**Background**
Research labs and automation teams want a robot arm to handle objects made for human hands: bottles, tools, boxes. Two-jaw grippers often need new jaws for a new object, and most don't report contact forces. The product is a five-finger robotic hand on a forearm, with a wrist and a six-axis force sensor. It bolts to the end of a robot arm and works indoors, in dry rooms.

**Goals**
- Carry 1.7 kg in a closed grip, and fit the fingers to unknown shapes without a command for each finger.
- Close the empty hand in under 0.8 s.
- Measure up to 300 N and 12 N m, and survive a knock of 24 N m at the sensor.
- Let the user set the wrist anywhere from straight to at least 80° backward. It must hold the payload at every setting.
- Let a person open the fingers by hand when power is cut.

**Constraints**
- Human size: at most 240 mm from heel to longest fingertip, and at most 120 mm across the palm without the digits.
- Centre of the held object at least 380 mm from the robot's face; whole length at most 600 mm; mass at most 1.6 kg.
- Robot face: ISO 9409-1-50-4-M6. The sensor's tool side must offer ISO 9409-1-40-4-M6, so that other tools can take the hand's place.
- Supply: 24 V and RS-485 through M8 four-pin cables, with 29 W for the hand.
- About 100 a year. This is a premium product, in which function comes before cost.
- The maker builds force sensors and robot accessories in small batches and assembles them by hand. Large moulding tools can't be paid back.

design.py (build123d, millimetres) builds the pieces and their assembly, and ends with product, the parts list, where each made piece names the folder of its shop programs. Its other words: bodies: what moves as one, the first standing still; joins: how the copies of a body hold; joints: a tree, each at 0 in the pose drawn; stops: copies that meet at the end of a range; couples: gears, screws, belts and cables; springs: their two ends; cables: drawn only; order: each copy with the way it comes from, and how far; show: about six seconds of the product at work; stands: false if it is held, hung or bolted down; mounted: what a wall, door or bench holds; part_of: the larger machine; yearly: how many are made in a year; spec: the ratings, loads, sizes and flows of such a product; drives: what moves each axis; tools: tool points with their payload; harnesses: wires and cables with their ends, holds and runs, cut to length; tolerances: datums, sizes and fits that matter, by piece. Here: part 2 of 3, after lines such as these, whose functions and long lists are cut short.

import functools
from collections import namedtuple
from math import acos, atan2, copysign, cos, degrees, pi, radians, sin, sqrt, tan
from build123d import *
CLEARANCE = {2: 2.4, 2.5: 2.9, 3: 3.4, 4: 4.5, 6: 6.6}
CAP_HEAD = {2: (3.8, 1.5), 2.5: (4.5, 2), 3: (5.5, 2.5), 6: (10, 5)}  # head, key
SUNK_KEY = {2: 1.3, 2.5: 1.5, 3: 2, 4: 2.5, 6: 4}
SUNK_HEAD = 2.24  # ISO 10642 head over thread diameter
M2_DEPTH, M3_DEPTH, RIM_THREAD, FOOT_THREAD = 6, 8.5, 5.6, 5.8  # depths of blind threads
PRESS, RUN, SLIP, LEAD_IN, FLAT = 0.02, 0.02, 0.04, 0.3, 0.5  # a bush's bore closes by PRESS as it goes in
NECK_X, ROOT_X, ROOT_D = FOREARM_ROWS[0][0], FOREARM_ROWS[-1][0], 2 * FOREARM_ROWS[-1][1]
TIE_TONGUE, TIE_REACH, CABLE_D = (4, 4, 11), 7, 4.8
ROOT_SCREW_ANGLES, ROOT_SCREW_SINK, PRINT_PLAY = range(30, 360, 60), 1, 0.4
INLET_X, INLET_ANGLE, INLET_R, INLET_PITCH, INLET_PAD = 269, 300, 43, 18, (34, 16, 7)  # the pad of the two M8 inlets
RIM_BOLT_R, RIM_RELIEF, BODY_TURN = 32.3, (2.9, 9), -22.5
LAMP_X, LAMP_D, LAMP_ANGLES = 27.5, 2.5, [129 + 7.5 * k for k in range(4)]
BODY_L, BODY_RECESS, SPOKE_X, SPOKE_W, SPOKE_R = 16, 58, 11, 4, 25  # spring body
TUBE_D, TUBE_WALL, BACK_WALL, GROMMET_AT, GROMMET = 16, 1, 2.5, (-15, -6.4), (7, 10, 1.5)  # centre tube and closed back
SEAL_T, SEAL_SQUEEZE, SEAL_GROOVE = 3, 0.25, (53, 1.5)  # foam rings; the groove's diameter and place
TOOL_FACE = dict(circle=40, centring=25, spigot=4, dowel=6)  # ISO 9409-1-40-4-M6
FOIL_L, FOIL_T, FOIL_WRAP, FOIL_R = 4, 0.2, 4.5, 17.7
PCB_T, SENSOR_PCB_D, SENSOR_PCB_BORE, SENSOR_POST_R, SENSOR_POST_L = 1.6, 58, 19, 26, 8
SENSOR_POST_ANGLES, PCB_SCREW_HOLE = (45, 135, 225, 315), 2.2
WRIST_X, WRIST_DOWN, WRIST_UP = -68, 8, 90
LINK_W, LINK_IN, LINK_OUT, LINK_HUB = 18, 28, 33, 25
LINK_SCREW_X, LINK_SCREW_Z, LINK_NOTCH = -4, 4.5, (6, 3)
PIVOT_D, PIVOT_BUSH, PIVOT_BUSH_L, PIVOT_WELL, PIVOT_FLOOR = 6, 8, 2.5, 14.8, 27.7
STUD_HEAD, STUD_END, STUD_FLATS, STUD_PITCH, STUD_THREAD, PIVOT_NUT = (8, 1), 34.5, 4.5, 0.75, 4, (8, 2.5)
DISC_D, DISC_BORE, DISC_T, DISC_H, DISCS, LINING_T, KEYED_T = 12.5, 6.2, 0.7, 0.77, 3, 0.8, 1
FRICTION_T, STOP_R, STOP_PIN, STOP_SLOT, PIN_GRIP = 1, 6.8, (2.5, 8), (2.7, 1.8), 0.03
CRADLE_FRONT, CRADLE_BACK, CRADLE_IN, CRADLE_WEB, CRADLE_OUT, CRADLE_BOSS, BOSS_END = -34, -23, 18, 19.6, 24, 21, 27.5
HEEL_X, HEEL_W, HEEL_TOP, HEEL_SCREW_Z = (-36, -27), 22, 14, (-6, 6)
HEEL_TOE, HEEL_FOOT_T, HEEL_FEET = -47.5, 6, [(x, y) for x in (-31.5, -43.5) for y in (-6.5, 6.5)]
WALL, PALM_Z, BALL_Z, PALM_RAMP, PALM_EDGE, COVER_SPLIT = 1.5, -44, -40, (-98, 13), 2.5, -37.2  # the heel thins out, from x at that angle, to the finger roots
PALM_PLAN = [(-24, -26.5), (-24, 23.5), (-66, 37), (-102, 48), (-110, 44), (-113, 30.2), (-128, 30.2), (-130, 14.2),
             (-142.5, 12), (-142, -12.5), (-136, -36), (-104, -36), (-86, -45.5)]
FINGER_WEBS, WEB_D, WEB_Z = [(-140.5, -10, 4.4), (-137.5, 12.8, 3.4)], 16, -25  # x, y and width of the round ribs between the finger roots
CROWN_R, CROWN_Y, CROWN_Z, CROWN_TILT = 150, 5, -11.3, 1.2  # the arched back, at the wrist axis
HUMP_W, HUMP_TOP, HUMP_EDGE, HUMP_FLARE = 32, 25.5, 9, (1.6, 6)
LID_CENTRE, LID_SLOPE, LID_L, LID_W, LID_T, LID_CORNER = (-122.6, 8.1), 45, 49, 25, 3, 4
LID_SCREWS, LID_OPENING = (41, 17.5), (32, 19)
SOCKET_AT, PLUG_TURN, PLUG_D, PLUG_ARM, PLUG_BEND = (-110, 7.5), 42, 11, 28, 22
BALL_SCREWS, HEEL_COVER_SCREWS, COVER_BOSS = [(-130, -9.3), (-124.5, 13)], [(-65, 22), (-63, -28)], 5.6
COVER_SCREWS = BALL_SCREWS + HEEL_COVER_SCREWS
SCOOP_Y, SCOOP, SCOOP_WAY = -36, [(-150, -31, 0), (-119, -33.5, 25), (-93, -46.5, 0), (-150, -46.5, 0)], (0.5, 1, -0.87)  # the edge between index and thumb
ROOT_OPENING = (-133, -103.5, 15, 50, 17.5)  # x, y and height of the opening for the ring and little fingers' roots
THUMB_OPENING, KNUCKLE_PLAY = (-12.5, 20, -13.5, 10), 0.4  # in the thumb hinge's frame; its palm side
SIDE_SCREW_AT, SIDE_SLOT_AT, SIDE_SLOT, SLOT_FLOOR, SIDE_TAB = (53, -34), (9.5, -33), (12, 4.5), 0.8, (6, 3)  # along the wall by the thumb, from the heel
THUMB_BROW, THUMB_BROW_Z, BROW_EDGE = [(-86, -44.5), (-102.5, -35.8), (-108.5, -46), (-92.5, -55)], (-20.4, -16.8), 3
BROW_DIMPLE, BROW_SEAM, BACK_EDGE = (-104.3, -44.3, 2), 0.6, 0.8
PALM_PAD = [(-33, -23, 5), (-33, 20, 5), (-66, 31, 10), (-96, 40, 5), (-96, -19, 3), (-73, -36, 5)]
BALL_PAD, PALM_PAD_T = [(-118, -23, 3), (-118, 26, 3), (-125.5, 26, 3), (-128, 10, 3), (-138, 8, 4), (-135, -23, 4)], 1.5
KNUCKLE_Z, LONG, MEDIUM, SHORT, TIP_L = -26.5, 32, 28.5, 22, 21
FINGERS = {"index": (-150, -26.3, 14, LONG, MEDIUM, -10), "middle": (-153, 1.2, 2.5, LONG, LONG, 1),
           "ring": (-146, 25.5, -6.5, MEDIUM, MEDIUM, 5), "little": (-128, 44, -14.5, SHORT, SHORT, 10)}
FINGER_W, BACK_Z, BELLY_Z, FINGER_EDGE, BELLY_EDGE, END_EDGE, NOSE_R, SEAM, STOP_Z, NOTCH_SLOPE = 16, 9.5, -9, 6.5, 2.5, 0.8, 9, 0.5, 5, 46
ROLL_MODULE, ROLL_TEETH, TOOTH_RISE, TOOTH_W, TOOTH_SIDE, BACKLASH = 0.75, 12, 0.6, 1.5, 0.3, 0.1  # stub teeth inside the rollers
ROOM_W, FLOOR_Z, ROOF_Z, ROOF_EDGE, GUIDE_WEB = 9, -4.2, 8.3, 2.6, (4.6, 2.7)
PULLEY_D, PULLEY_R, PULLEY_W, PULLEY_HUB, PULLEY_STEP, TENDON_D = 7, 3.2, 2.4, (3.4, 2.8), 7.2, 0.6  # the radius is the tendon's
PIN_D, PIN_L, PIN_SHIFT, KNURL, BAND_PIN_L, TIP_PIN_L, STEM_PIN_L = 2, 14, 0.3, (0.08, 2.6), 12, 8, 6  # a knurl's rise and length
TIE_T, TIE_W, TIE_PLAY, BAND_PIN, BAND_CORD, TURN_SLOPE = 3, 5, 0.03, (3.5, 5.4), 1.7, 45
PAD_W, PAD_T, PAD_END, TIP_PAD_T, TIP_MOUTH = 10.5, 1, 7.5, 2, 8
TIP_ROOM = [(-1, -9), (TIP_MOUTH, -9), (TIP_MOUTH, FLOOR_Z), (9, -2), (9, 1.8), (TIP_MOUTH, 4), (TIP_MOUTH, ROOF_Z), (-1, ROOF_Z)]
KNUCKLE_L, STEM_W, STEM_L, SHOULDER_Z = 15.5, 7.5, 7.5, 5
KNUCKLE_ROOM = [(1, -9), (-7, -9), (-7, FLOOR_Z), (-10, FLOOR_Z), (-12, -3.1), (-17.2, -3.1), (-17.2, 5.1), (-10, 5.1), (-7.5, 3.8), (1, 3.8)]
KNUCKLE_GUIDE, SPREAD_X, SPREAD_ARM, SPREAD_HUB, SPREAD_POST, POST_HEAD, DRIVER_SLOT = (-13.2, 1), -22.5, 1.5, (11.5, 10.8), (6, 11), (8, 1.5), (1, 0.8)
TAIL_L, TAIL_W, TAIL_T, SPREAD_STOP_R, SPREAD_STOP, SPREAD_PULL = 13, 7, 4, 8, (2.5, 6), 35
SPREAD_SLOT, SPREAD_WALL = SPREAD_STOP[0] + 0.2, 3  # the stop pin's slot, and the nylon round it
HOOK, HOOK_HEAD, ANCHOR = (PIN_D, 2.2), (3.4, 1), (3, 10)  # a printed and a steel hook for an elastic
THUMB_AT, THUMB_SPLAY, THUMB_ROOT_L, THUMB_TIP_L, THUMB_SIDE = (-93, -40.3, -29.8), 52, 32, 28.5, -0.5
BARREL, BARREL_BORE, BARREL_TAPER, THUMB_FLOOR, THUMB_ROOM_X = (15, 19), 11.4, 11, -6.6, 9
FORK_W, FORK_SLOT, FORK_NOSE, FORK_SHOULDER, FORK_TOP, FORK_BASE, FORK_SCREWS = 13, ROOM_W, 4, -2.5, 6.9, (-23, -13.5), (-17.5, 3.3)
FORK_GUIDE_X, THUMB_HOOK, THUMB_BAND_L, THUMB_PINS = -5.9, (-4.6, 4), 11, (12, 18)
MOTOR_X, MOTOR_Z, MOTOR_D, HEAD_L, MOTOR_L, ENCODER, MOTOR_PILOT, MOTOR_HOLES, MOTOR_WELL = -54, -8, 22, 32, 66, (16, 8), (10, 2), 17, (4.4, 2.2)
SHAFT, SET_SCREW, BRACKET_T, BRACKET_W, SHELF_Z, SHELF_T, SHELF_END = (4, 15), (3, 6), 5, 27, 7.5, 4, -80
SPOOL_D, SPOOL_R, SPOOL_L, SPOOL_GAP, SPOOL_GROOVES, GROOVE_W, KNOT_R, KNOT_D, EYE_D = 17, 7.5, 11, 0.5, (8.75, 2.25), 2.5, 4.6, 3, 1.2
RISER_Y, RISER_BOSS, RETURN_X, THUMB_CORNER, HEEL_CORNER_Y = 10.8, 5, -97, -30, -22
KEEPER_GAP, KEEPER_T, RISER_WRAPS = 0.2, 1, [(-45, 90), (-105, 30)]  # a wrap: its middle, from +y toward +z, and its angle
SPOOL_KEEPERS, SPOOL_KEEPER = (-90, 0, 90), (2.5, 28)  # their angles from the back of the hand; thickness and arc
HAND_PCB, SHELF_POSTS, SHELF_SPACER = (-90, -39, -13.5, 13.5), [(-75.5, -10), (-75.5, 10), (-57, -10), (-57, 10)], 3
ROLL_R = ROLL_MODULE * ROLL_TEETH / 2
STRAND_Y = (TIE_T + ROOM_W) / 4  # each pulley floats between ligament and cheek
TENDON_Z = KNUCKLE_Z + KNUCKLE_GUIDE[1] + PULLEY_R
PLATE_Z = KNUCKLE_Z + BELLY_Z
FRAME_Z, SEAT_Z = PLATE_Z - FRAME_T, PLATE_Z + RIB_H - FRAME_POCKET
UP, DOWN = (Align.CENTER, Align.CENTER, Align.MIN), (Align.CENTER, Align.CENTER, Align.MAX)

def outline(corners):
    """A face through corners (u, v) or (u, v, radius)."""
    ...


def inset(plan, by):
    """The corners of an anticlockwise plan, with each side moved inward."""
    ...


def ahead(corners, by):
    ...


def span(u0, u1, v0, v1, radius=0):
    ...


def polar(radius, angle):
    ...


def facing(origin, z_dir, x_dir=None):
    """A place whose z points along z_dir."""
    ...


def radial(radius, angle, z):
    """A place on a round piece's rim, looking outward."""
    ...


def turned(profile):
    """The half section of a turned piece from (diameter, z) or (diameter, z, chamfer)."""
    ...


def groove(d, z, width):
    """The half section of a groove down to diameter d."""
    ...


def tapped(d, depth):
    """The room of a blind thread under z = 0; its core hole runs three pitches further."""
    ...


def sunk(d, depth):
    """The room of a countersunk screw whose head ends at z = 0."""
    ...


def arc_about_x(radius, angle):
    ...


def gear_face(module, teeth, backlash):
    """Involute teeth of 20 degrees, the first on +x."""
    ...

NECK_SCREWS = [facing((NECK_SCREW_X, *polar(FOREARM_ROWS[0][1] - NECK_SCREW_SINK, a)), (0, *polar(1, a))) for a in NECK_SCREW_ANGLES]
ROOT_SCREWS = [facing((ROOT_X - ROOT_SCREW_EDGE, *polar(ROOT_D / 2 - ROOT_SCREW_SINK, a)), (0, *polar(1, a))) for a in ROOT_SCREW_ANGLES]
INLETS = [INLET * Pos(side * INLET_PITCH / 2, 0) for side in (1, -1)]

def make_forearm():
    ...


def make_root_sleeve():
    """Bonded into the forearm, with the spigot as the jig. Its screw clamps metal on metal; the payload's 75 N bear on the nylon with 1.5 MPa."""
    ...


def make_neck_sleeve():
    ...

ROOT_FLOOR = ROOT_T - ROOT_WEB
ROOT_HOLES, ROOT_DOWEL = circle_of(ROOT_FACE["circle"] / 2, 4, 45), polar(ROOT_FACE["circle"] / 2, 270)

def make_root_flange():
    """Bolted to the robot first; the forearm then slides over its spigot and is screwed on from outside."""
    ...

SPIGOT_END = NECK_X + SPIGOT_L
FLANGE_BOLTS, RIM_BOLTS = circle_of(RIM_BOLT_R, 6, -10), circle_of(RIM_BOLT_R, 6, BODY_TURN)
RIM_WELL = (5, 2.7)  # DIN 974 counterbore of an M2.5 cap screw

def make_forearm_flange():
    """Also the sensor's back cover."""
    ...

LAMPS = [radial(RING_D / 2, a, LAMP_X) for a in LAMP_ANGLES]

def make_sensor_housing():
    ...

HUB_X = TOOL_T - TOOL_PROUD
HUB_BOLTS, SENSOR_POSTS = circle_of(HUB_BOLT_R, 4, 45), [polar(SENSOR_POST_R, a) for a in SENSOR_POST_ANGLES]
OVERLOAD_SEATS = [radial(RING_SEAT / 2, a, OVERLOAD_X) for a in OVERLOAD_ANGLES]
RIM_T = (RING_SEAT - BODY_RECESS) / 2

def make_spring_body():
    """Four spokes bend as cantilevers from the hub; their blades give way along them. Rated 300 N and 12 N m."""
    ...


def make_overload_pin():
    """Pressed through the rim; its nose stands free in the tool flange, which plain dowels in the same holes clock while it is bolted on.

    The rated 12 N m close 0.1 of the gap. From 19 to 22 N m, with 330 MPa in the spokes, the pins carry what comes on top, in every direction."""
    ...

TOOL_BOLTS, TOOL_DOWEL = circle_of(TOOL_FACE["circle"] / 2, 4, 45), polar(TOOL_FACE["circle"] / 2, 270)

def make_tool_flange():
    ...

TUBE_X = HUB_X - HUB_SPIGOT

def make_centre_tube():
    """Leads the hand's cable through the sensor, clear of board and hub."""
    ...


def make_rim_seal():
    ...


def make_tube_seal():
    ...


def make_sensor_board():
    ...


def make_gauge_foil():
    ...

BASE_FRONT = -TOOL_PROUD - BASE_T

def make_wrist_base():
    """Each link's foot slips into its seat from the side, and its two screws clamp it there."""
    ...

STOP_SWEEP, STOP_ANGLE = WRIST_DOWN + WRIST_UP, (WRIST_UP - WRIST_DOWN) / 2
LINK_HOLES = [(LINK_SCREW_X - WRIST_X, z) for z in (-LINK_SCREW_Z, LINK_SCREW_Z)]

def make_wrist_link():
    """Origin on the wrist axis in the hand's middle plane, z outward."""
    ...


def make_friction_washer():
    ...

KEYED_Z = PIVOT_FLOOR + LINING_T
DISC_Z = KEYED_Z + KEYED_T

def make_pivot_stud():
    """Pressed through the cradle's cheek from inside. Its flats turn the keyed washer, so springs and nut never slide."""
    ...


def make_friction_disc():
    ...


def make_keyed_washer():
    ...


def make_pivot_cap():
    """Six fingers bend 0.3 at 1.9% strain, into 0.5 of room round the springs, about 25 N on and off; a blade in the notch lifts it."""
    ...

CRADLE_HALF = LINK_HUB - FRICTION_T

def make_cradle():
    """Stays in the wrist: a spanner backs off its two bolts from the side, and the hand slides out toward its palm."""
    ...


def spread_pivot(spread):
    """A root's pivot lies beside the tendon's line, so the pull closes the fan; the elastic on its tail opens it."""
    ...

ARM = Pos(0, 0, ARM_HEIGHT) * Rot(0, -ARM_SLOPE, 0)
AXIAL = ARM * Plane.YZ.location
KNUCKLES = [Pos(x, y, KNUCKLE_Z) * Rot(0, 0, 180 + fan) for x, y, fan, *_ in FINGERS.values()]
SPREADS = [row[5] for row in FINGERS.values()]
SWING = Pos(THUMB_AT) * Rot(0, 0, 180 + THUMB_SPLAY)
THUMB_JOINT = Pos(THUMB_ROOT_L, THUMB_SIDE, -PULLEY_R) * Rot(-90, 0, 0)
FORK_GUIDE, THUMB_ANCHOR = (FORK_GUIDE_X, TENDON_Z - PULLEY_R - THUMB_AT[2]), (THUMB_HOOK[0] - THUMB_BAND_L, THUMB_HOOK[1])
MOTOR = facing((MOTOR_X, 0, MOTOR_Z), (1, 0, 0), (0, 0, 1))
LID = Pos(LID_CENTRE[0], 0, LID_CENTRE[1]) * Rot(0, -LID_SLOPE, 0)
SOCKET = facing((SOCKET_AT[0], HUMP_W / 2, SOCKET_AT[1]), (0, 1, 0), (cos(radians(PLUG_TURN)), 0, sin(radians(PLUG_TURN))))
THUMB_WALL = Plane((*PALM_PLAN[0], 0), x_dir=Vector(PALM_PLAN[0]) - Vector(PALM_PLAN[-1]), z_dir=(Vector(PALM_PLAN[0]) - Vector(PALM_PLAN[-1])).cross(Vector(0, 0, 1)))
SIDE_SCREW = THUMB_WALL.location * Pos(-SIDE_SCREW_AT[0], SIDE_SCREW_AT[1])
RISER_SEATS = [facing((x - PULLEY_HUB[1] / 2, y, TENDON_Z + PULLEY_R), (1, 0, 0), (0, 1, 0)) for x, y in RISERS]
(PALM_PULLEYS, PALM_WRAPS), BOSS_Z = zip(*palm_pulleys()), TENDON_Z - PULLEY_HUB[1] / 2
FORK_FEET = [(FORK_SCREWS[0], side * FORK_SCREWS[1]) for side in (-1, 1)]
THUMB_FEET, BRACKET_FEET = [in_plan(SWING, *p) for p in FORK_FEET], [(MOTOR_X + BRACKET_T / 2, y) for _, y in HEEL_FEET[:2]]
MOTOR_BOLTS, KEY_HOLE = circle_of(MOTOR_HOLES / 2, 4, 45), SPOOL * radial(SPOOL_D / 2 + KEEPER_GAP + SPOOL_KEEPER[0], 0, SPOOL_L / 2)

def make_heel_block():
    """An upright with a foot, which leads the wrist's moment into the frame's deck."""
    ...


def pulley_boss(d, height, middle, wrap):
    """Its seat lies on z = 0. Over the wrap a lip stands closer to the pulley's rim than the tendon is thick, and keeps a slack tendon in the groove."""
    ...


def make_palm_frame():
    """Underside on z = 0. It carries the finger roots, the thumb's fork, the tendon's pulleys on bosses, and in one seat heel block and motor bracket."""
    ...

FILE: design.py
def make_motor_bracket():
    """Holds the motor by its face, the two pulleys that lift the tendon to the spool, and on its shelf the board.

    Three fingers close the spool's grooves against a slack tendon; the set screw goes in through the upper one."""
    half = [(HEEL_W / 2, SEAT_Z, 0), (HEEL_W / 2, SEAT_Z + 3, 6.5), (BRACKET_W / 2, TENDON_Z - 1, 2), (BRACKET_W / 2, SHELF_Z, 0)]
    bosses = [pulley_boss(RISER_BOSS, seat.position.X - MOTOR_X, *wrap) for seat, wrap in zip(RISER_SEATS, RISER_WRAPS)]
    with BuildPart() as bracket:
        extrude(Plane.YZ.offset(MOTOR_X) * outline(half + [(-y, z, r) for y, z, r in half[::-1]]), BRACKET_T)
        extrude(Plane.XY.offset(SHELF_Z) * outline(span(SHELF_END, MOTOR_X, -BRACKET_W / 2, BRACKET_W / 2)), -SHELF_T)
        for seat, boss in zip(RISER_SEATS, bosses):
            with Locations(seat):
                add(boss)
                add(tapped(2, M2_DEPTH + 1), mode=Mode.SUBTRACT)
        with BuildSketch(Plane(MOTOR).offset(BRACKET_T)), Locations(*[Rot(0, 0, a) for a in SPOOL_KEEPERS]):
            SlotArc(arc_about_x((SPOOL_D + SPOOL_KEEPER[0]) / 2 + KEEPER_GAP, SPOOL_KEEPER[1]), SPOOL_KEEPER[0])
        extrude(amount=SPOOL_GAP + SPOOL_L)
        with Locations(KEY_HOLE):
            Hole(CLEARANCE[SET_SCREW[0]] / 2, SPOOL_KEEPER[0] + 1)
        with Locations(MOTOR * Pos(0, 0, BRACKET_T)):
            Hole(MOTOR_PILOT[0] / 2, BRACKET_T)
            with Locations(*MOTOR_BOLTS):
                CounterBoreHole(CLEARANCE[2] / 2, MOTOR_WELL[0] / 2, MOTOR_WELL[1], BRACKET_T)
        with Locations(*[facing((*p, SEAT_Z), (0, 0, -1)) for p in BRACKET_FEET]):
            add(tapped(2.5, FOOT_THREAD), mode=Mode.SUBTRACT)
        with Locations((0, 0, SHELF_Z)), Locations(*SHELF_POSTS):
            Hole(1, SHELF_T)  # M2
    return bracket.part


SPOOL_BORE, SPOOL_DRUM = SHAFT[0] + RUN, 2 * SPOOL_R - TENDON_D
SPOOL_PROFILE = [(SPOOL_BORE, 0), (SPOOL_D, 0), (SPOOL_D, SPOOL_L), (SPOOL_BORE, SPOOL_L, LEAD_IN)]
SPOOL_EYES = [radial(SPOOL_DRUM / 2, 180, z) for z in SPOOL_GROOVES]


def make_spool():
    """Winds both ends of the tendon, each in its groove; their knots lie in the long hole. A set screw bears on the shaft's flat."""
    with BuildPart() as spool:
        revolve(turned(SPOOL_PROFILE), Axis.Z)
        for z in SPOOL_GROOVES:
            revolve(groove(SPOOL_DRUM, z - GROOVE_W / 2, GROOVE_W), Axis.Z, mode=Mode.SUBTRACT)
        with Locations((-KNOT_R, 0)):
            Hole(KNOT_D / 2)
        with Locations(*SPOOL_EYES):
            Hole(EYE_D / 2, SPOOL_DRUM / 2 - KNOT_R)
        with Locations(radial(SPOOL_D / 2, 0, SPOOL_L / 2)):
            Hole(SET_SCREW[0] / 2, SPOOL_D / 2)
    return spool.part


def hump_section(x, wall, flare=0):
    half, top = HUMP_W / 2 + flare - wall, HUMP_TOP + flare / 2 - wall
    return Plane.YZ.offset(x) * outline([(-half, -20, 0), (half, -20, 0), (half, top, HUMP_EDGE - wall), (-half, top, HUMP_EDGE - wall)])


@functools.cache
def hand_form(wall):
    """The outside of palm and hump, or with a wall the room inside them."""
    with BuildPart() as hump:
        extrude(hump_section(CRADLE_FRONT - HUMP_FLARE[1], wall), -120)
        loft([hump_section(CRADLE_FRONT - HUMP_FLARE[1], wall), hump_section(CRADLE_FRONT - 0.4, wall, HUMP_FLARE[0])])
        split(bisect_by=Plane(LID).offset(-wall), keep=Keep.BOTTOM)
        split(bisect_by=Plane.XY.offset(CROWN_Z - 4), keep=Keep.TOP)
        extrude(outline(inset(PALM_PLAN, wall + 0.5)), 50, both=True, mode=Mode.INTERSECT)
    with BuildPart() as heel:
        extrude(Plane.XY.offset(PALM_Z + wall) * outline(inset(PALM_PLAN, wall)), -PALM_Z)
        fillet(heel.edges().group_by(Axis.Z)[0], PALM_EDGE - wall)
        split(bisect_by=Plane(Pos(PALM_RAMP[0], 0, PALM_Z) * Rot(0, PALM_RAMP[1], 0)).offset(wall), keep=Keep.TOP)
    with BuildPart() as form:
        extrude(Plane.XY.offset(BALL_Z + wall) * outline(inset(PALM_PLAN, wall)), -BALL_Z)
        fillet(form.edges().group_by(Axis.Z)[0], PALM_EDGE - wall)
        add(heel.part)
        with Locations(Pos(WRIST_X, CROWN_Y, CROWN_Z - CROWN_R) * Rot(0, 90 + CROWN_TILT, 0)):
            Cylinder(CROWN_R - wall, 2 * CROWN_R, mode=Mode.INTERSECT)
        if not wall:
            fillet(form.faces().sort_by(Axis.Z)[-1].edges(), BACK_EDGE)
        extrude(Pos(0, SCOOP_Y, 1.35 * wall) * (Plane.XZ * outline(SCOOP)), 25, dir=Vector(SCOOP_WAY).normalized(), both=True, mode=Mode.SUBTRACT)
        add(hump.part)
    return form.part


@functools.cache
def hand_shell():
    with BuildPart() as shell:
        add(hand_form(0))
        add(hand_form(WALL), mode=Mode.SUBTRACT)
        half = FINGER_W / 2 + KNUCKLE_PLAY
        for knuckle, spread in zip(KNUCKLES[:2], SPREADS):
            sway = -(SPREAD_X + STEM_L) * sin(radians(spread))
            left, right, sill, top = min(sway, 0) - half, max(sway, 0) + half, FRAME_Z - KNUCKLE_Z, BACK_Z + KNUCKLE_PLAY
            extrude(knuckle * (Plane.YZ * outline([(left, sill), (right, sill), (right, top, 4), (left, top, 4)])), SPREAD_X, mode=Mode.SUBTRACT)
        extrude(Plane.XY.offset(FRAME_Z) * outline(span(*ROOT_OPENING[:4])), ROOT_OPENING[4], mode=Mode.SUBTRACT)
        extrude(SWING * Pos(0, 0, THUMB_BROW_Z[0] - THUMB_AT[2]) * outline(span(*THUMB_OPENING, 2)), PALM_Z, mode=Mode.SUBTRACT)
    return shell.part


LID_HOLES = [(u * LID_SCREWS[0] / 2, v * LID_SCREWS[1] / 2) for u in (-1, 1) for v in (-1, 1)]


def make_back_cover():
    shell, middle = hand_shell(), hand_form(WALL / 2)
    with BuildPart() as bosses:
        with Locations((0, 0, PLATE_Z)), Locations(*COVER_SCREWS):
            Cylinder(COVER_BOSS / 2, -FRAME_Z, align=UP)
        with Locations(LID), Locations(*LID_HOLES):
            Cylinder(COVER_BOSS / 2, 4.5, align=DOWN)
        add(middle, mode=Mode.INTERSECT)
    with BuildPart() as brow:
        extrude(Plane.XY.offset(THUMB_BROW_Z[0]) * outline(THUMB_BROW), THUMB_BROW_Z[1] - THUMB_BROW_Z[0])
        fillet(brow.edges().group_by(Axis.Z)[-1].sort_by(Axis((0, 0, 0), (1, 2, 0)))[0], BROW_EDGE)
        with BuildSketch(Plane.XY.offset(THUMB_BROW_Z[1])):
            SlotArc(Edge.make_line(*inset(THUMB_BROW, 2 * BROW_SEAM)[:2]), BROW_SEAM)
            with Locations(BROW_DIMPLE[:2]):
                Circle(BROW_DIMPLE[2] / 2)
        extrude(amount=-BROW_SEAM, mode=Mode.SUBTRACT)
    with BuildPart() as cover:
        add(shell)
        split(bisect_by=Plane.XY.offset(COVER_SPLIT + 0.1), keep=Keep.TOP)
        add([bosses.part, brow.part])
        for x, y, width in FINGER_WEBS:
            with Locations(facing((x, y, WEB_Z), (0, 1, 0))):
                Cylinder(WEB_D / 2, width)
        with Locations(LID):
            with Locations(*LID_HOLES):
                Hole(1.5, 4.5)  # for M2 inserts
        with BuildSketch(Plane(LID)):
            RectangleRounded(*LID_OPENING, LID_CORNER)
        extrude(amount=-WALL - 0.1, mode=Mode.SUBTRACT)
        with Locations((0, 0, PLATE_Z)), Locations(*COVER_SCREWS):
            Hole(1.5, 5)  # for M2 inserts
        with Locations(SOCKET):
            Hole(5.1, 2 * WALL)
        with Locations(SIDE_SCREW):
            add(sunk(2, 2 * WALL), mode=Mode.SUBTRACT)
        with BuildSketch(THUMB_WALL.offset(-WALL / 2)), Locations((-SIDE_SLOT_AT[0], SIDE_SLOT_AT[1])):
            Rectangle(SIDE_SLOT[0] + 2 * SLOT_FLOOR, SIDE_SLOT[1] + 2 * SLOT_FLOOR)  # the slot's floor
        extrude(amount=-WALL / 2 - SLOT_FLOOR)
        with BuildSketch(THUMB_WALL), Locations((-SIDE_SLOT_AT[0], SIDE_SLOT_AT[1])):
            RectangleRounded(*SIDE_SLOT, 0.8)
        extrude(amount=-WALL, mode=Mode.SUBTRACT)
        extrude(outline(span(HEEL_X[0], HEEL_X[1] + 0.3, -HEEL_W / 2 - 0.3, HEEL_W / 2 + 0.3)), -20, mode=Mode.SUBTRACT)
    return cover.part


def make_palm_cover():
    shell = hand_shell()
    with BuildPart() as cover:
        add(shell)
        split(bisect_by=Plane.XY.offset(COVER_SPLIT - 0.1), keep=Keep.BOTTOM)
        with Locations((0, 0, FRAME_Z)), Locations(*HEEL_COVER_SCREWS):
            Cylinder(COVER_BOSS / 2, FRAME_Z - PALM_Z - WALL, align=DOWN)
        with Locations(*[facing((*p, z), (0, 0, -1)) for z, places in ((BALL_Z, BALL_SCREWS), (PALM_Z, HEEL_COVER_SCREWS)) for p in places]):
            add(sunk(2, FRAME_Z - PALM_Z), mode=Mode.SUBTRACT)
        with Locations(SIDE_SCREW * Pos(0, 0, -WALL)):
            with Locations((0, -3)):
                Box(SIDE_TAB[0], 12, SIDE_TAB[1], align=DOWN)
            Hole(1.5, SIDE_TAB[1])  # for an M2 insert
    return cover.part


def make_lid():
    with BuildPart() as lid:
        with BuildSketch():
            RectangleRounded(LID_L, LID_W, LID_CORNER)
        extrude(amount=LID_T)
        fillet(lid.edges().group_by(Axis.Z)[-1], 1)
        with BuildSketch():  # pilot in the cover's opening
            RectangleRounded(LID_OPENING[0] - 0.6, LID_OPENING[1] - 0.6, LID_CORNER)
        extrude(amount=-1)
        with Locations((0, 0, LID_T)), Locations(*LID_HOLES):
            add(sunk(2, LID_T), mode=Mode.SUBTRACT)
    return lid.part


def make_palm_pad(plan=PALM_PAD):
    with BuildPart() as pad:
        extrude(outline(plan), PALM_PAD_T)
    return pad.part


def make_ball_pad():
    return make_palm_pad(BALL_PAD)


def make_hand_board():
    with BuildPart() as board:
        extrude(outline(span(*HAND_PCB, 1)), PCB_T)
        with Locations(*SHELF_POSTS):
            Hole(PCB_SCREW_HOLE / 2)
    return board.part


# ======== Digits
# Phalanges have no hinge pin: their round ends roll on each other, and their flat faces meet when the finger is straight.
NOTCH_Z = -ROLL_R * tan(radians(NOTCH_SLOPE / 2))
NOTCH_X = (NOTCH_Z - BELLY_Z) * tan(radians(NOTCH_SLOPE))
ROLLER = [(SEAM, BACK_Z, 0), (0, STOP_Z, 0), (0, NOTCH_Z, ROLL_R), (NOTCH_X, BELLY_Z, 0)]
FRONT_ROLLER = [(-x, z, radius) for x, z, radius in ROLLER[::-1]]
MOUTH = [(0, ROOF_Z), (0, BELLY_Z), (NOTCH_X, BELLY_Z), (NOTCH_X, FLOOR_Z)]
FRONT_MOUTH = [(-x, z) for x, z in MOUTH[::-1]]
REAR_PINS, FRONT_PINS = [(ROLL_R, 0), BAND_PIN], [(-ROLL_R, 0), (-BAND_PIN[0], BAND_PIN[1])]
TURN = Pos(ROLL_R, 0, 0) * Rot(0, -TURN_SLOPE, 0) * Pos(PULLEY_STEP, 0, -PULLEY_R)  # the pulley in a tip


def guide_at(length):
    """The axle amid a phalanx, from the joint ahead. The tendon passes over it and under the rollers' axles, and so keeps its arm at every angle."""
    return -length / 2, sqrt(max(PULLEY_STEP ** 2 - (length / 2 - ROLL_R) ** 2, 1))


def finger_block(side_view, *axles):
    """A length of finger: round back, flat sides and belly. The rollers about its axles bear the tendon's pull, and keep their full width."""
    half = FINGER_W / 2
    section = [(-half, BELLY_Z, BELLY_EDGE), (half, BELLY_Z, BELLY_EDGE), (half, BACK_Z, FINGER_EDGE), (-half, BACK_Z, FINGER_EDGE)]
    with BuildPart() as block:
        extrude(Plane.XZ * outline(side_view), half, both=True)
        chamfer(block.edges().filter_by(Plane.XZ), END_EDGE)
        with Locations(Plane.XZ), Locations(*[(x, 0) for x in axles]):
            Cylinder(ROLL_R, FINGER_W)
        extrude(Plane.YZ * outline(section), 2 * LONG, both=True, mode=Mode.INTERSECT)
    return block.part


def finger_room(side_view):
    """The room for pulleys and elastic, vaulted under the round back."""
    half = ROOM_W / 2
    section = [(-half, 2 * BELLY_Z), (half, 2 * BELLY_Z), (half, ROOF_Z, ROOF_EDGE), (-half, ROOF_Z, ROOF_EDGE)]
    with BuildPart() as room:
        extrude(Plane.XZ * outline(side_view), half, both=True)
        extrude(Plane.YZ * outline(section), 2 * LONG, both=True, mode=Mode.INTERSECT)
    return room.part


@functools.cache
def roller_teeth(way):
    """The grooves inside both cheeks of a roller that faces that way along x, and the teeth in them, which keep it from slipping."""
    step, root = 360 / ROLL_TEETH, ROLL_R - 1.25 * ROLL_MODULE
    angles = (step / 2, -step / 2, -1.5 * step) if way > 0 else (0, -step)
    planes = [Plane((-way * ROLL_R, side * ROOM_W / 2, 0), x_dir=(way, 0, 0), z_dir=(0, -way, 0)) for side in (-1, 1)]
    with BuildSketch() as relief:
        add(outline(span(ROLL_R / 2, 2 * ROLL_R, BELLY_Z, ROLL_R / 2)))
        Circle(root - 0.05, mode=Mode.SUBTRACT)
    with BuildSketch() as sector:
        add(Rot(0, 0, angles[0]) * gear_face(ROLL_MODULE, ROLL_TEETH, BACKLASH))
        Circle(ROLL_R + TOOTH_RISE, mode=Mode.INTERSECT)
        add(outline([(0, 0), polar(2 * ROLL_R, angles[-1] - 0.3 * step), polar(2 * ROLL_R, angles[0] + 0.3 * step)]), mode=Mode.INTERSECT)
    return [[Solid.extrude(plane * sketch.face(), (0, side * width, 0)) for plane, side in zip(planes, (-1, 1))]
            for sketch, width in ((relief, TOOTH_W + TOOTH_SIDE), (sector, TOOTH_W))]


def pin_seat(x, z, side, stem=False):
    """The floor of a blind hole that opens on that side of a digit. The elastics' pins, high in the round back, are shorter than the axles."""
    length = STEM_PIN_L if stem else BAND_PIN_L if z == BAND_PIN[1] else PIN_L
    return facing((x, side * (PIN_SHIFT - length / 2), z), (0, side, 0))


def hook():
    (d, neck), (head, height) = HOOK, HOOK_HEAD
    return Solid.revolve(turned([(0, 0), (d, 0), (d, neck), (head, neck), (head, neck + height, 0.4), (0, neck + height)]), 360, Axis.Z)


def phalanx_seats(length=MEDIUM, side=-1):
    return [pin_seat(*p, side) for p in (*REAR_PINS, *ahead([guide_at(length), *FRONT_PINS], length))]


def make_phalanx(length=MEDIUM, side=-1):
    """Its axles go in from the side that the fingers turn away from the thumb, and end blind."""
    block, guide = finger_block(ROLLER + ahead(FRONT_ROLLER, length), ROLL_R, length - ROLL_R), ahead([guide_at(length)], length)[0]
    room, rollers = finger_room(MOUTH + ahead(FRONT_MOUTH, length)), [(0, *roller_teeth(-1)), (length, *roller_teeth(1))]
    with BuildPart() as phalanx:
        add(block)
        add(room, mode=Mode.SUBTRACT)
        extrude(guide_web(*guide), GUIDE_WEB[1] / 2, both=True)
        for x, grooves, teeth in rollers:
            with Locations((x, 0)):
                add(grooves, mode=Mode.SUBTRACT)
                add(teeth)
        with Locations(*phalanx_seats(length, side)):
            Cylinder(PIN_D / 2, FINGER_W, align=UP, mode=Mode.SUBTRACT)
    return phalanx.part


def guide_web(x, z):
    """Hangs from the roof between the two guide pulleys, and bears the middle of their axle."""
    half = GUIDE_WEB[0] / 2
    return Plane.XZ * outline([(x - half, z - half, 2), (x + half, z - half, 2), (x + half, ROOF_Z), (x - half, ROOF_Z)])


def make_long_phalanx():
    return make_phalanx(LONG)


def make_short_phalanx():
    return make_phalanx(SHORT)


def make_thumb_phalanx():
    return make_phalanx(MEDIUM, 1)


def tip_form(length):
    """The outside of a tip with its rubber."""
    with BuildPart() as form:
        with BuildSketch(Plane.XZ), Locations((0, BACK_Z - NOSE_R)):
            SlotOverall(2 * length, 2 * NOSE_R)
        extrude(amount=FINGER_W / 2, both=True)
        fillet(form.edges().filter_by(Plane.XZ), FINGER_EDGE)
    return form.part


TIP_BELLY = BACK_Z - 2 * NOSE_R + TIP_PAD_T


def tip_nose(length, top=2 * BACK_Z):
    """Where the nylon ends under the rubber."""
    return [(length - TIP_PAD_T, TIP_BELLY, NOSE_R - TIP_PAD_T), (length - TIP_PAD_T, top, 0)]


def tip_seats(side=-1):
    return [*(pin_seat(*p, side) for p in REAR_PINS), TURN * facing((0, 0, TIP_PIN_L / 2), (0, 0, -1))]


def make_fingertip(length=TIP_L, side=-1):
    """The tendon turns back in it, round a slanted pulley whose axle lies under the pad."""
    form, room, (grooves, teeth) = tip_form(length), finger_room(TIP_ROOM), roller_teeth(-1)
    notch = ((NOTCH_Z - TIP_BELLY) * tan(radians(NOTCH_SLOPE)), TIP_BELLY, 0)
    with BuildPart() as tip:
        add(form)
        extrude(Plane.XZ * outline([(3 * SEAM, 2 * BACK_Z, 0), *ROLLER[1:3], notch, *tip_nose(length)]), FINGER_W, both=True, mode=Mode.INTERSECT)
        add(room, mode=Mode.SUBTRACT)
        with BuildSketch(Plane(TURN)), Locations((-PULLEY_STEP, 0)):
            SlotCenterToCenter(2 * PULLEY_STEP, PULLEY_D + 2 * PRINT_PLAY)
        extrude(amount=(PULLEY_HUB[1] + PRINT_PLAY) / 2, both=True, mode=Mode.SUBTRACT)
        add(grooves, mode=Mode.SUBTRACT)
        add(teeth)
        with Locations(*tip_seats(side)):
            Cylinder(PIN_D / 2, length, align=UP, mode=Mode.SUBTRACT)
    return tip.part


def make_thumb_tip():
    return make_fingertip(THUMB_TIP_L, 1)


def make_pad(length=MEDIUM):
    with BuildPart() as pad:
        with BuildSketch():
            RectangleRounded(length - 2 * PAD_END, PAD_W, 2)
        extrude(amount=PAD_T)
    return pad.part


def make_long_pad():
    return make_pad(LONG)


def make_short_pad():
    return make_pad(SHORT)


TIP_PAD = Rot(0, 135, 0)  # the frame of a tip's pad, with z the way it leaves its mould


def make_tip_pad(length=TIP_L):
    """Wraps belly and nose, so that a pinch lands on rubber at any angle."""
    form, own, under = tip_form(length), TIP_PAD.inverse(), TIP_BELLY - 2 * TIP_PAD_T
    side = [(TIP_MOUTH, TIP_BELLY), *tip_nose(length), (2 * length, 2 * BACK_Z), (2 * length, under), (TIP_MOUTH + 2.4 * TIP_PAD_T, under)]
    with BuildPart() as pad:
        add(own * form)
        extrude(own * (Plane.XZ * outline(side)), FINGER_W, both=True, mode=Mode.INTERSECT)
    return pad.part


def make_thumb_pad():
    return make_tip_pad(THUMB_TIP_L)


def make_ligament():
    """Ties the axles of two rollers, which keep their distance as they roll."""
    with BuildPart() as ligament:
        with BuildSketch():
            SlotCenterToCenter(2 * ROLL_R, TIE_W)
        extrude(amount=TIE_T)
        with GridLocations(2 * ROLL_R, 0, 2, 1):
            Hole((PIN_D + TIE_PLAY) / 2)
    return ligament.part


SPREAD_BORE = SPREAD_POST[0] + TIE_PLAY


def knuckle_seats(stem=True):
    return [pin_seat(*KNUCKLE_GUIDE, -1), pin_seat(*FRONT_PINS[0], -1), pin_seat(*FRONT_PINS[1], -1, stem)]


def make_knuckle(spread=max(SPREADS), stem=True):
    """A finger's root: a roller in front, and behind it the hub on which it pivots sideways. The slot in its tail ends the travel.

    Both cheeks and the web between the guide pulleys run into the hub, and lead the tendon's pull to the post."""
    block, (grooves, teeth) = finger_block([(-KNUCKLE_L, BACK_Z), (-KNUCKLE_L, BELLY_Z), *FRONT_ROLLER], -ROLL_R), roller_teeth(1)
    root, radius = Plane(spread_pivot(spread)), SPREAD_HUB[0] / 2
    neck, middle, half = END_EDGE - SPREAD_X - KNUCKLE_L, -root.origin.Y, SPREAD_ARM + radius
    rib = span(SPREAD_X + POST_HEAD[0] / 2, KNUCKLE_GUIDE[0] + GUIDE_WEB[0] / 2, FLOOR_Z, BELLY_Z + SPREAD_HUB[1])
    slot_ends = [polar(-SPREAD_STOP_R, angle) for angle in (0, -spread)]
    with BuildPart() as knuckle:
        add(block)
        with BuildSketch(root):
            Circle(SPREAD_HUB[0] / 2)
            add(outline([(0, -radius), (neck, middle - half), (neck, middle + half), (0, radius)]))
        extrude(amount=SPREAD_HUB[1])
        with BuildSketch(root):
            SlotArc(Edge.make_line((0, 0), (1 - TAIL_L, 0)), TAIL_W)
            for end in slot_ends:
                SlotArc(Edge.make_line((0, 0), end), SPREAD_SLOT + 2 * SPREAD_WALL)
            SlotArc(Edge.make_line(*slot_ends), SPREAD_SLOT, mode=Mode.SUBTRACT)
        extrude(amount=TAIL_T)
        with Locations(root):
            Hole(SPREAD_BORE / 2)
            with Locations((-TAIL_L, 0, TAIL_T)):
                add(hook())
        extrude(Plane.XZ * outline(KNUCKLE_ROOM), ROOM_W / 2, both=True, mode=Mode.SUBTRACT)
        extrude(Plane.XZ * outline(span(-STEM_L, 0, 0, ROOF_Z)), GUIDE_WEB[1] / 2, both=True, mode=Mode.SUBTRACT)
        extrude(guide_web(*KNUCKLE_GUIDE), GUIDE_WEB[1] / 2, both=True)
        extrude(Plane.XZ * outline(rib), GUIDE_WEB[1] / 2, both=True)
        add(grooves, mode=Mode.SUBTRACT)
        add(teeth)
        if stem:
            with Locations((0, 0, SHOULDER_Z)), GridLocations(0, STEM_W + FINGER_W, 1, 2):
                Box(2 * STEM_L, FINGER_W, BACK_Z, align=UP, mode=Mode.SUBTRACT)
        with Locations(*knuckle_seats(stem)):
            Cylinder(PIN_D / 2, FINGER_W, align=UP, mode=Mode.SUBTRACT)
    return knuckle.part


def make_index_knuckle():
    """As wide as its finger, up to the palm."""
    return make_knuckle(SPREADS[0], stem=False)


POST_L = SPREAD_POST[1] + POST_HEAD[1]
POST_PROFILE = [(0, 0), (SPREAD_POST[0] - SLIP, 0, 0.2), (SPREAD_POST[0] - SLIP, SPREAD_POST[1]), (POST_HEAD[0], SPREAD_POST[1]), (POST_HEAD[0], POST_L), (0, POST_L)]
POST_THREAD = 7.8


def make_knuckle_post():
    """Screwed to the frame from below; a screwdriver in its slot holds against. Journal and head take PTFE silicone grease, which the elastics bear."""
    with BuildPart() as post:
        revolve(turned(POST_PROFILE), Axis.Z)
        with Locations(Rot(180, 0, 0)):
            add(tapped(3, POST_THREAD), mode=Mode.SUBTRACT)
        with Locations((0, 0, POST_L)):
            Box(POST_HEAD[0], *DRIVER_SLOT, align=DOWN, mode=Mode.SUBTRACT)
    return post.part


THUMB_GUIDE = (-ROLL_R - PULLEY_STEP, -THUMB_SIDE - PULLEY_R)
THUMB_SEATS = [pin_seat(*p, 1) for p in (THUMB_GUIDE, *FRONT_PINS)]


def make_thumb_root():
    """Its barrel swings on the fork, and its roller stands square to that hinge; between the two the tendon's runs make a quarter turn about each other."""
    block, (grooves, teeth) = finger_block([(-THUMB_ROOT_L, BACK_Z), (-THUMB_ROOT_L, BELLY_Z), *FRONT_ROLLER], -ROLL_R), roller_teeth(1)
    start, radius, bore, under = THUMB_ROOM_X - THUMB_ROOT_L, BARREL[0] / 2, BARREL_BORE / 2, -PULLEY_R - FINGER_W / 2
    room = finger_room([(start, ROOF_Z), (start, THUMB_FLOOR), (-NOTCH_X, THUMB_FLOOR), *FRONT_MOUTH[1:]])
    with BuildPart() as shank:
        add(block)
        add(room, mode=Mode.SUBTRACT)
        extrude(guide_web(*THUMB_GUIDE), GUIDE_WEB[1] / 2, both=True)
        add(grooves, mode=Mode.SUBTRACT)
        add(teeth)
        with Locations(*THUMB_SEATS):
            Cylinder(PIN_D / 2, FINGER_W, align=UP, mode=Mode.SUBTRACT)
    with BuildPart() as root:
        add(THUMB_JOINT * shank.part)
        extrude(Plane.XZ * outline([(0, 1 - radius), (0, under), (BARREL_TAPER, under)]), BARREL[1], both=True, mode=Mode.SUBTRACT)
        with Locations(Plane.XZ):
            Cylinder(radius, BARREL[1])
            Hole(PIN_D / 2)
        with BuildSketch(Plane.XZ):
            Circle(bore)
            add([outline(span(-radius, *corner)) for corner in ((FORK_SHOULDER, under, radius), (0, under, bore), (bore, under, 0))])
        extrude(amount=(FORK_W + PRINT_PLAY) / 2, both=True, mode=Mode.SUBTRACT)
        with BuildSketch(Plane.YZ), Locations((0, -PULLEY_R)):
            RectangleRounded(ROOM_W, PULLEY_D, 2)
        extrude(amount=THUMB_ROOM_X, mode=Mode.SUBTRACT)
        with Locations(facing((THUMB_HOOK[0], -BARREL[1] / 2, THUMB_HOOK[1]), (0, -1, 0))):
            add(hook())
    return root.part


FORK_FOOT = PLATE_Z - THUMB_AT[2]


def make_thumb_fork():
    """Carries the thumb's hinge and the two pulleys that lead the tendon under it. The open thumb lies on its shoulder."""
    side = [(FORK_BASE[0], FORK_FOOT, 0), (FORK_BASE[1], FORK_FOOT, 0), (FORK_SHOULDER, -FORK_NOSE, 0), (FORK_NOSE, -FORK_NOSE, 3.5), (FORK_NOSE, FORK_NOSE, 3.5),
            (FORK_SHOULDER, FORK_NOSE, 1.6), (FORK_SHOULDER, FORK_TOP, 0), (FORK_BASE[0], FORK_TOP, 1)]
    with BuildPart() as fork:
        extrude(Plane.XZ * outline(side), FORK_W / 2, both=True)
        extrude(outline(span(FORK_BASE[1], FORK_W, -FORK_SLOT / 2, FORK_SLOT / 2, 2.2)), FORK_W, both=True, mode=Mode.SUBTRACT)
        for d, place in ((PIN_D + TIE_PLAY, (0, 0)), (PIN_D, FORK_GUIDE), (ANCHOR[0] - PRESS, THUMB_ANCHOR)):
            with Locations(Plane.XZ), Locations(place):
                Hole(d / 2)
        with Locations(*[facing((*p, FORK_FOOT), (0, 0, -1)) for p in FORK_FEET]):
            add(tapped(2.5, FOOT_THREAD), mode=Mode.SUBTRACT)
    return fork.part


# ======== Bought parts
def make_turned(profile, key=0):
    """A round standard part, with a hexagon socket in its top if it takes a key."""
    with BuildPart() as part:
        revolve(turned(profile), Axis.Z)
        if key:
            with BuildSketch(Plane.XY.offset(max(p[1] for p in profile))):
                RegularPolygon(key / 2, 6, major_radius=False)
            extrude(amount=-0.6 * key, mode=Mode.SUBTRACT)
    return part.part


def make_cap_screw(d, length):
    head, key = CAP_HEAD[d]
    return make_turned([(0, -length), (d, -length, 0.12 * d), (d, 0), (head, 0), (head, d, 0.1 * d), (0, d)], key)


def make_sunk_screw(d, length):
    return make_turned([(0, -length), (d, -length, 0.1 * d), (d, (1 - SUNK_HEAD) * d / 2), (SUNK_HEAD * d, 0), (0, 0)], SUNK_KEY[d])


def make_set_screw(d, length):
    return make_turned([(0, -length), (d, -length, 0.12 * d), (d, 0), (0, 0)], d / 2)


def make_pin(d, length):
    return make_turned([(0, 0), (d, 0, 0.1 * d), (d, length, 0.1 * d), (0, length)])


def make_axle(length):
    """The knurl at its upper end holds it in its hole."""
    crest, knurl = PIN_D + KNURL[0], length - min(KNURL[1], length / 3)
    return make_turned([(0, 0), (PIN_D, 0, 0.2), (PIN_D, knurl), (crest, knurl), (crest, length, 0.2), (0, length)])


def make_anchor_pin():
    """DIN 1469, about the middle of its neck."""
    (d, length), neck = ANCHOR, HOOK[0]
    return make_turned([(0, 2 - length), (d, 2 - length, 0.3), (d, -1), (neck, -1), (neck, 1), (d, 1), (d, 2, 0.3), (0, 2)])


def make_pulley():
    """A ball bearing with a groove in its outer ring and a wide inner ring, about its middle."""
    root = 2 * PULLEY_R - TENDON_D
    half = [(root, 0.2), (PULLEY_D, 0.8), (PULLEY_D, PULLEY_W / 2), (PULLEY_HUB[0], PULLEY_W / 2), (PULLEY_HUB[0], PULLEY_HUB[1] / 2), (PIN_D + RUN, PULLEY_HUB[1] / 2)]
    return make_turned(half + [(d, -z) for d, z in half[::-1]])


def make_sleeve(bore, d, length):
    return make_turned([(bore, 0), (d, 0), (d, length), (bore, length)])

def make_bush(bore, d, length):
    """As sold: pressed in, its bore closes to the size given."""
    return make_turned([(bore + PRESS, 0, 0.02 * bore), (d + PRESS, 0), (d + PRESS, length, 0.2), (bore + PRESS, length)])


def make_disc_spring(bore, d, thickness, height):
    """DIN 2093, about its middle, as high as it is fitted."""
    half = height / 2
    return make_turned([(d, -half), (d, thickness - half), (bore, half), (bore, half - thickness)])


def make_nut(d, flats, height):
    with BuildPart() as nut:
        with BuildSketch():
            RegularPolygon(flats / 2, 6, major_radius=False)
            Circle(d / 2, mode=Mode.SUBTRACT)
        extrude(amount=height)
    return nut.part


def make_hexagon_bolt(d, length, flats, height):
    with BuildPart() as bolt:
        with BuildSketch():
            RegularPolygon(flats / 2, 6, major_radius=False)
        extrude(amount=height)
        revolve(turned([(0, -length), (d, -length, 0.1 * d), (d, 0), (0, 0)]), Axis.Z)
    return bolt.part


def make_grommet():
    hole, d, lip = GROMMET
    return make_turned([(CABLE_D, -BACK_WALL - lip), (d, -BACK_WALL - lip, 0.5), (d, -BACK_WALL), (hole, -BACK_WALL), (hole, 0), (d, 0), (d, lip, 0.5), (CABLE_D, lip)])


def make_elastic(length=2 * BAND_PIN[0]):
    """A rubber ring, stretched by a quarter over two pins. It pulls 4 N on a straight joint and 11 N on a bent one, for 20 to 50 N mm."""
    radius = (PIN_D + BAND_CORD) / 2
    with BuildPart() as elastic:
        with BuildLine():
            strand = Line((0, -radius), (length, -radius))
            turn = JernArc(strand @ 1, strand % 1, radius, 180)
            strand = Line(turn @ 1, (0, radius))
            JernArc(strand @ 1, strand % 1, radius, 180)
        with BuildSketch(Plane.YZ), Locations((-radius, 0)):
            Circle(BAND_CORD / 2)
        sweep()
    return elastic.part


def make_motor():
    """Planetary head and coreless motor; the face lies on z = 0."""
    pilot, bore = MOTOR_PILOT[0] - SLIP, SHAFT[0] + 0.06
    with BuildPart() as motor:
        revolve(turned([(0, -MOTOR_L), (MOTOR_D, -MOTOR_L, 0.5), (MOTOR_D, -HEAD_L - 0.3), (MOTOR_D - 0.6, -HEAD_L), (MOTOR_D, -HEAD_L + 0.3), (MOTOR_D, 0, 0.2),
                        (pilot, 0), (pilot, MOTOR_PILOT[1], LEAD_IN), (bore, MOTOR_PILOT[1]), (bore, -8), (10.1, -8), (10.1, -10.1), (0, -10.1)]), Axis.Z)
        with Locations(*MOTOR_BOLTS):
            Hole(1, 4)
    return motor.part


def make_motor_shaft():
    d, length = SHAFT
    with BuildPart() as shaft:
        revolve(turned([(0, -10.05), (10, -10.05), (10, -8.05), (d, -8.05), (d, length, 0.3), (0, length)]), Axis.Z)
        extrude(Plane.XY.offset(BRACKET_T) * outline(span(d / 2 - FLAT, d, -d, d)), length, mode=Mode.SUBTRACT)
    return shaft.part


LEAD_TAB = MOTOR * Rot(0, 0, 45) * facing((ENCODER[0] / 2 + 1, 0, -MOTOR_L - 2), (1, 0, 0), (0, 0, 1))


def make_encoder():
    """The six leads of motor and encoder leave its tab."""
    with BuildPart() as encoder:
        revolve(turned([(0, -MOTOR_L - ENCODER[1]), (ENCODER[0], -MOTOR_L - ENCODER[1], 1), (ENCODER[0], -MOTOR_L), (0, -MOTOR_L)]), Axis.Z)
        with Locations(MOTOR.inverse() * LEAD_TAB):
            Box(4, 8, 3, align=DOWN)
    return encoder.part


def make_socket():
    """M8 x 1 A-coded panel socket (IEC 61076-2-104); its flange seats on z = 0."""
    with BuildPart() as socket:
        revolve(turned([(0, -12), (10, -12), (10, 0), (13, 0), (13, 3, 0.4), (8, 3), (8, -4), (5.4, -4), (5.4, 2.5), (0, 2.5)]), Axis.Z)
        with PolarLocations(1.75, 4, 45):
            Hole(0.5, 4)
            with Locations((0, 0, -12)):
                Cylinder(0.7, 3, align=DOWN)
    return socket.part


INLET_L, INLET_NOSE = 14, 17


def make_inlet():
    """M8 x 1 A-coded panel plug (IEC 61076-2-104), fitted from behind; its collar seats on z = 0. The cable is threaded first, then screwed into its terminals and gland."""
    with BuildPart() as inlet:
        revolve(turned([(0, -INLET_L), (7, -INLET_L), (9, -2), (11, -2), (11, 0), (8, 0), (8, INLET_NOSE, 0.4), (5.6, INLET_NOSE), (5.6, 10), (0, 10)]), Axis.Z)
        with Locations((0, 0, 10)), PolarLocations(1.75, 4, 45):
            Cylinder(0.5, 6, align=UP)
    return inlet.part


PLUG_Z = PLUG_BEND - 3.5


def make_plug():
    """Moulded angled M8 plug, in the frame of its socket; the cable leaves along x."""
    with BuildPart() as plug:
        revolve(turned([(0, 3.5), (7.5, 3.5), (7.5, 5), (6, 5), (6, 9), (PLUG_D, 9, 0.5), (PLUG_D + 0.6, PLUG_Z + PLUG_D / 2 + 0.5, 2), (0, PLUG_Z + PLUG_D / 2 + 0.5)]), Axis.Z)
        with Locations(facing((0, 0, PLUG_Z), (1, 0, 0))):
            Cone(PLUG_D / 2, PLUG_D / 2 - 0.5, PLUG_ARM, align=UP)
        with Locations(*[(PLUG_ARM - 4, side * PLUG_D / 2, PLUG_Z) for side in (-1, 1)]):
            Box(1.5, 3, 4, mode=Mode.SUBTRACT)  # slots of the bend relief
    return plug.part


def make_plug_ring():
    return make_turned([(6, -3.5), (8, -3.5, 0.3), (8, 3), (10, 3), (10, 9, 0.3), (6, 9), (6, 5), (7.5, 5), (7.5, 3.5), (6, 3.5)])


# ======== Places of the copies
THUMB = ARM * SWING
PIVOTS = [ARM * facing((WRIST_X, 0, 0), (0, side, 0), (1, 0, 0)) for side in (-1, 1)]
STOPS = [pivot * Rot(0, 0, -side * STOP_ANGLE) for pivot, side in zip(PIVOTS, (-1, 1))]
SPRING_BODY = AXIAL * Rot(0, 0, BODY_TURN)
FOILS = [SPRING_BODY * Rot(0, 0, 90 * k) * Pos(FOIL_R, 0, BODY_L) for k in range(4)]
FLIP = Rot(180, 0, 0)


def across(place, x=0, z=0):
    """On a pin's axis in a digit's middle plane."""
    return place * Pos(x, 0, z) * Plane.XZ.location


PHALANGES = {LONG: ("Long phalanx", "Long pad"), MEDIUM: ("Phalanx", "Pad"), SHORT: ("Short phalanx", "Short pad")}
# For each digit: its first joint, the guide axle behind that, the side on which its pins go in, and its phalanges with length and pad
DIGITS = {name: (ARM * knuckle, KNUCKLE_GUIDE, -1, [*((length, *PHALANGES[length]) for length in row[3:5]), (TIP_L, "Fingertip", "Tip pad")])
          for (name, row), knuckle in zip(FINGERS.items(), KNUCKLES)}
DIGITS["thumb"] = (THUMB * THUMB_JOINT, THUMB_GUIDE, 1, [(MEDIUM, "Thumb phalanx", "Pad"), (THUMB_TIP_L, "Thumb tip", "Thumb pad")])
Roll = namedtuple("Roll", "digit level place axles side length piece pad stem tip")


def rolling_joints():
    """The 14 rolling joints, each with its three axles and the phalanx that it moves."""
    for digit, (place, guide, side, phalanges) in DIGITS.items():
        for level, (length, piece, pad) in enumerate(phalanges):
            stem = level == 0 and digit not in ("index", "thumb")
            yield Roll(digit, level, place, (guide, FRONT_PINS[0], REAR_PINS[0]), side, length, piece, pad, stem, level == len(phalanges) - 1)
            place, guide = place * Pos(length, 0), guide_at(length)


def pulley_pair(place, x, z):
    """The pulley for the tendon's way out, and the one for its way back."""
    return [across(place, x, z) * Pos(0, 0, side * STRAND_Y) for side in (-1, 1)]


def pad_places(name):
    return [roll.place * Pos(roll.length / 2, 0, BELLY_Z) * FLIP for roll in ROLLS if roll.pad == name]


ROLLS = list(rolling_joints())
TIPS, FORK_AXLES = [roll.place for roll in ROLLS if roll.tip], (FORK_GUIDE, (0, 0))
PULLEY_SEATS = [ARM * Pos(*p, BOSS_Z) for p in PALM_PULLEYS] + [ARM * seat for seat in RISER_SEATS]
THUMB_BAND = across(THUMB, *THUMB_ANCHOR) * Pos(0, 0, (BARREL[1] + HOOK[1]) / 2)

if __name__ == "__main__":
    phalanx, long_phalanx, short_phalanx, fingertip, knuckle = make_phalanx(), make_long_phalanx(), make_short_phalanx(), make_fingertip(), make_knuckle()
    pad, long_pad, short_pad, tip_pad, ligament, elastic = make_pad(), make_long_pad(), make_short_pad(), make_tip_pad(), make_ligament(), make_elastic()
    pulley, anchor_pin, post, spread_stop, axle = make_pulley(), make_anchor_pin(), make_knuckle_post(), make_pin(*SPREAD_STOP), functools.cache(make_axle)
    short_spacer = make_sleeve(2.2, 4, SHELF_SPACER)
    root_sleeve, neck_sleeve, cradle_screw = make_root_sleeve(), make_neck_sleeve(), make_hexagon_bolt(4, 10, 7, 2.8)
    pivot_bush = make_bush(PIVOT_D + RUN, PIVOT_BUSH, PIVOT_BUSH_L)
    link, friction_washer, cap, disc = make_wrist_link(), make_friction_washer(), make_pivot_cap(), make_disc_spring(DISC_BORE, DISC_D, DISC_T, DISC_H)
    stud, friction_disc, keyed_washer, pivot_nut = make_pivot_stud(), make_friction_disc(), make_keyed_washer(), make_nut(PIVOT_D, *PIVOT_NUT)
    stop_pin, inlet, inlet_nut, foil = make_pin(*STOP_PIN), make_inlet(), make_nut(8, 11, 2.5), make_gauge_foil()
    light_pipe, spacer, insert_m2 = make_pin(LAMP_D, 7.5), make_sleeve(2.2, 4, SENSOR_POST_L), make_sleeve(2, 3, -3)
    cap_screw, sunk_screw = functools.cache(make_cap_screw), functools.cache(make_sunk_screw)
    under = lambda p, z: ARM * Pos(*p, z) * FLIP

    assembly = Compound(children=[
        ARM * make_forearm(),  # Forearm-1
        AXIAL * Pos(0, 0, ROOT_X) * make_root_flange(),  # Root flange-1
        *[AXIAL * Pos(*p, ROOT_X + ROOT_FLOOR) * FLIP * cap_screw(6, 12) for p in ROOT_HOLES],  # Mounting bolt
        AXIAL * Pos(*ROOT_DOWEL, ROOT_X + ROOT_FLOOR) * make_pin(TOOL_FACE["dowel"], 10),  # Root dowel-1
        *[ARM * place * root_sleeve for place in ROOT_SCREWS],  # Root sleeve
        *[ARM * place * sunk_screw(4, 12) for place in ROOT_SCREWS],  # Root screw
        *[ARM * place * inlet for place in INLETS],  # Root socket
        *[ARM * place * Pos(0, 0, INLET_PAD[2]) * inlet_nut for place in INLETS],  # Root nut
        AXIAL * make_forearm_flange(),  # Forearm flange-1
        AXIAL * Pos(*GROMMET_AT, SPIGOT_END) * make_grommet(),  # Grommet-1
        AXIAL * Pos(0, 0, TUBE_X) * make_centre_tube(),  # Centre tube-1
        AXIAL * Pos(0, 0, HUB_X) * make_tube_seal(),  # Tube seal-1
        AXIAL * Pos(0, 0, SEAL_GROOVE[1]) * make_rim_seal(),  # Rim seal-1
        *[ARM * place * neck_sleeve for place in NECK_SCREWS],  # Neck sleeve
        *[ARM * place * sunk_screw(3, 10) for place in NECK_SCREWS],  # Neck screw
        *[AXIAL * Pos(*p, NECK_X - RIM_WELL[1]) * cap_screw(2.5, 8) for p in FLANGE_BOLTS],  # Flange screw
        AXIAL * make_sensor_housing(),  # Sensor housing-1
        *[AXIAL * place * FLIP * light_pipe for place in LAMPS],  # Light pipe
        SPRING_BODY * make_spring_body(),  # Spring body-1
        *[SPRING_BODY * place * Pos(0, 0, -RIM_T) * make_overload_pin() for place in OVERLOAD_SEATS],  # Overload pin
        *[AXIAL * Pos(*p, RIM_WELL[1]) * FLIP * cap_screw(2.5, 18) for p in RIM_BOLTS],  # Rim screw
        *[place * foil for place in FOILS],  # Gauge foil
        *[SPRING_BODY * Pos(*p, BODY_L) * spacer for p in SENSOR_POSTS],  # Board spacer
        SPRING_BODY * Pos(0, 0, BODY_L + SENSOR_POST_L) * make_sensor_board(),  # Sensor board-1
        *[SPRING_BODY * Pos(*p, BODY_L + SENSOR_POST_L + PCB_T) * cap_screw(2, 14) for p in SENSOR_POSTS],  # Sensor board screw
        AXIAL * make_tool_flange(),  # Tool flange-1
        *[SPRING_BODY * Pos(*p, BODY_L) * cap_screw(3, 16) for p in HUB_BOLTS],  # Hub screw
        AXIAL * Pos(*TOOL_DOWEL, -6) * make_pin(TOOL_FACE["dowel"], 12),  # Tool dowel-1
        AXIAL * make_wrist_base(),  # Wrist base-1
        *[AXIAL * Pos(*p, BASE_FRONT) * FLIP * sunk_screw(6, 14) for p in TOOL_BOLTS],  # Base screw
        *[place * link for place in PIVOTS],  # Wrist link
        *[place * Pos(*p, LINK_OUT - LINK_NOTCH[1]) * cap_screw(3, 12) for place in PIVOTS for p in LINK_HOLES],  # Link screw
        *[place * Pos(0, 0, LINK_HUB + 0.1) * pivot_bush for place in PIVOTS],  # Wrist bush
        *[place * Pos(0, 0, CRADLE_HALF) * friction_washer for place in STOPS],  # Friction washer
        *[place * Pos(STOP_R, 0, LINK_HUB + STOP_SLOT[1] - 0.3) * FLIP * stop_pin for place in STOPS],  # Stop pin
        *[place * Pos(0, 0, PIVOT_FLOOR) * friction_disc for place in PIVOTS],  # Friction disc
        *[place * Pos(0, 0, KEYED_Z) * keyed_washer for place in PIVOTS],  # Keyed washer
        *[place * Pos(0, 0, DISC_Z + (k + 0.5) * DISC_H) * Rot(180 * k, 0, 0) * disc for place in PIVOTS for k in range(DISCS)],  # Disc spring
        *[place * Pos(0, 0, DISC_Z + DISCS * DISC_H) * pivot_nut for place in PIVOTS],  # Pivot nut
        *[place * stud for place in PIVOTS],  # Pivot stud
        *[place * Pos(0, 0, LINK_OUT) * cap for place in PIVOTS],  # Pivot cap
        ARM * make_cradle(),  # Cradle-1
        *[ARM * facing((CRADLE_BACK, 0, z), (1, 0, 0), (0, 1, 0)) * cradle_screw for z in HEEL_SCREW_Z],  # Cradle screw
        ARM * make_heel_block(),  # Heel block-1
        *[under(p, FRAME_Z) * sunk_screw(3, 12) for p in HEEL_FEET],  # Heel screw
        ARM * Pos(0, 0, FRAME_Z) * make_palm_frame(),  # Palm frame-1
        ARM * make_motor_bracket(),  # Motor bracket-1
        *[under(p, FRAME_Z) * sunk_screw(2.5, 12) for p in BRACKET_FEET],  # Bracket screw
        ARM * MOTOR * make_motor(),  # Motor-1
        ARM * MOTOR * make_motor_shaft(),  # Motor shaft-1
        ARM * MOTOR * make_encoder(),  # Encoder-1
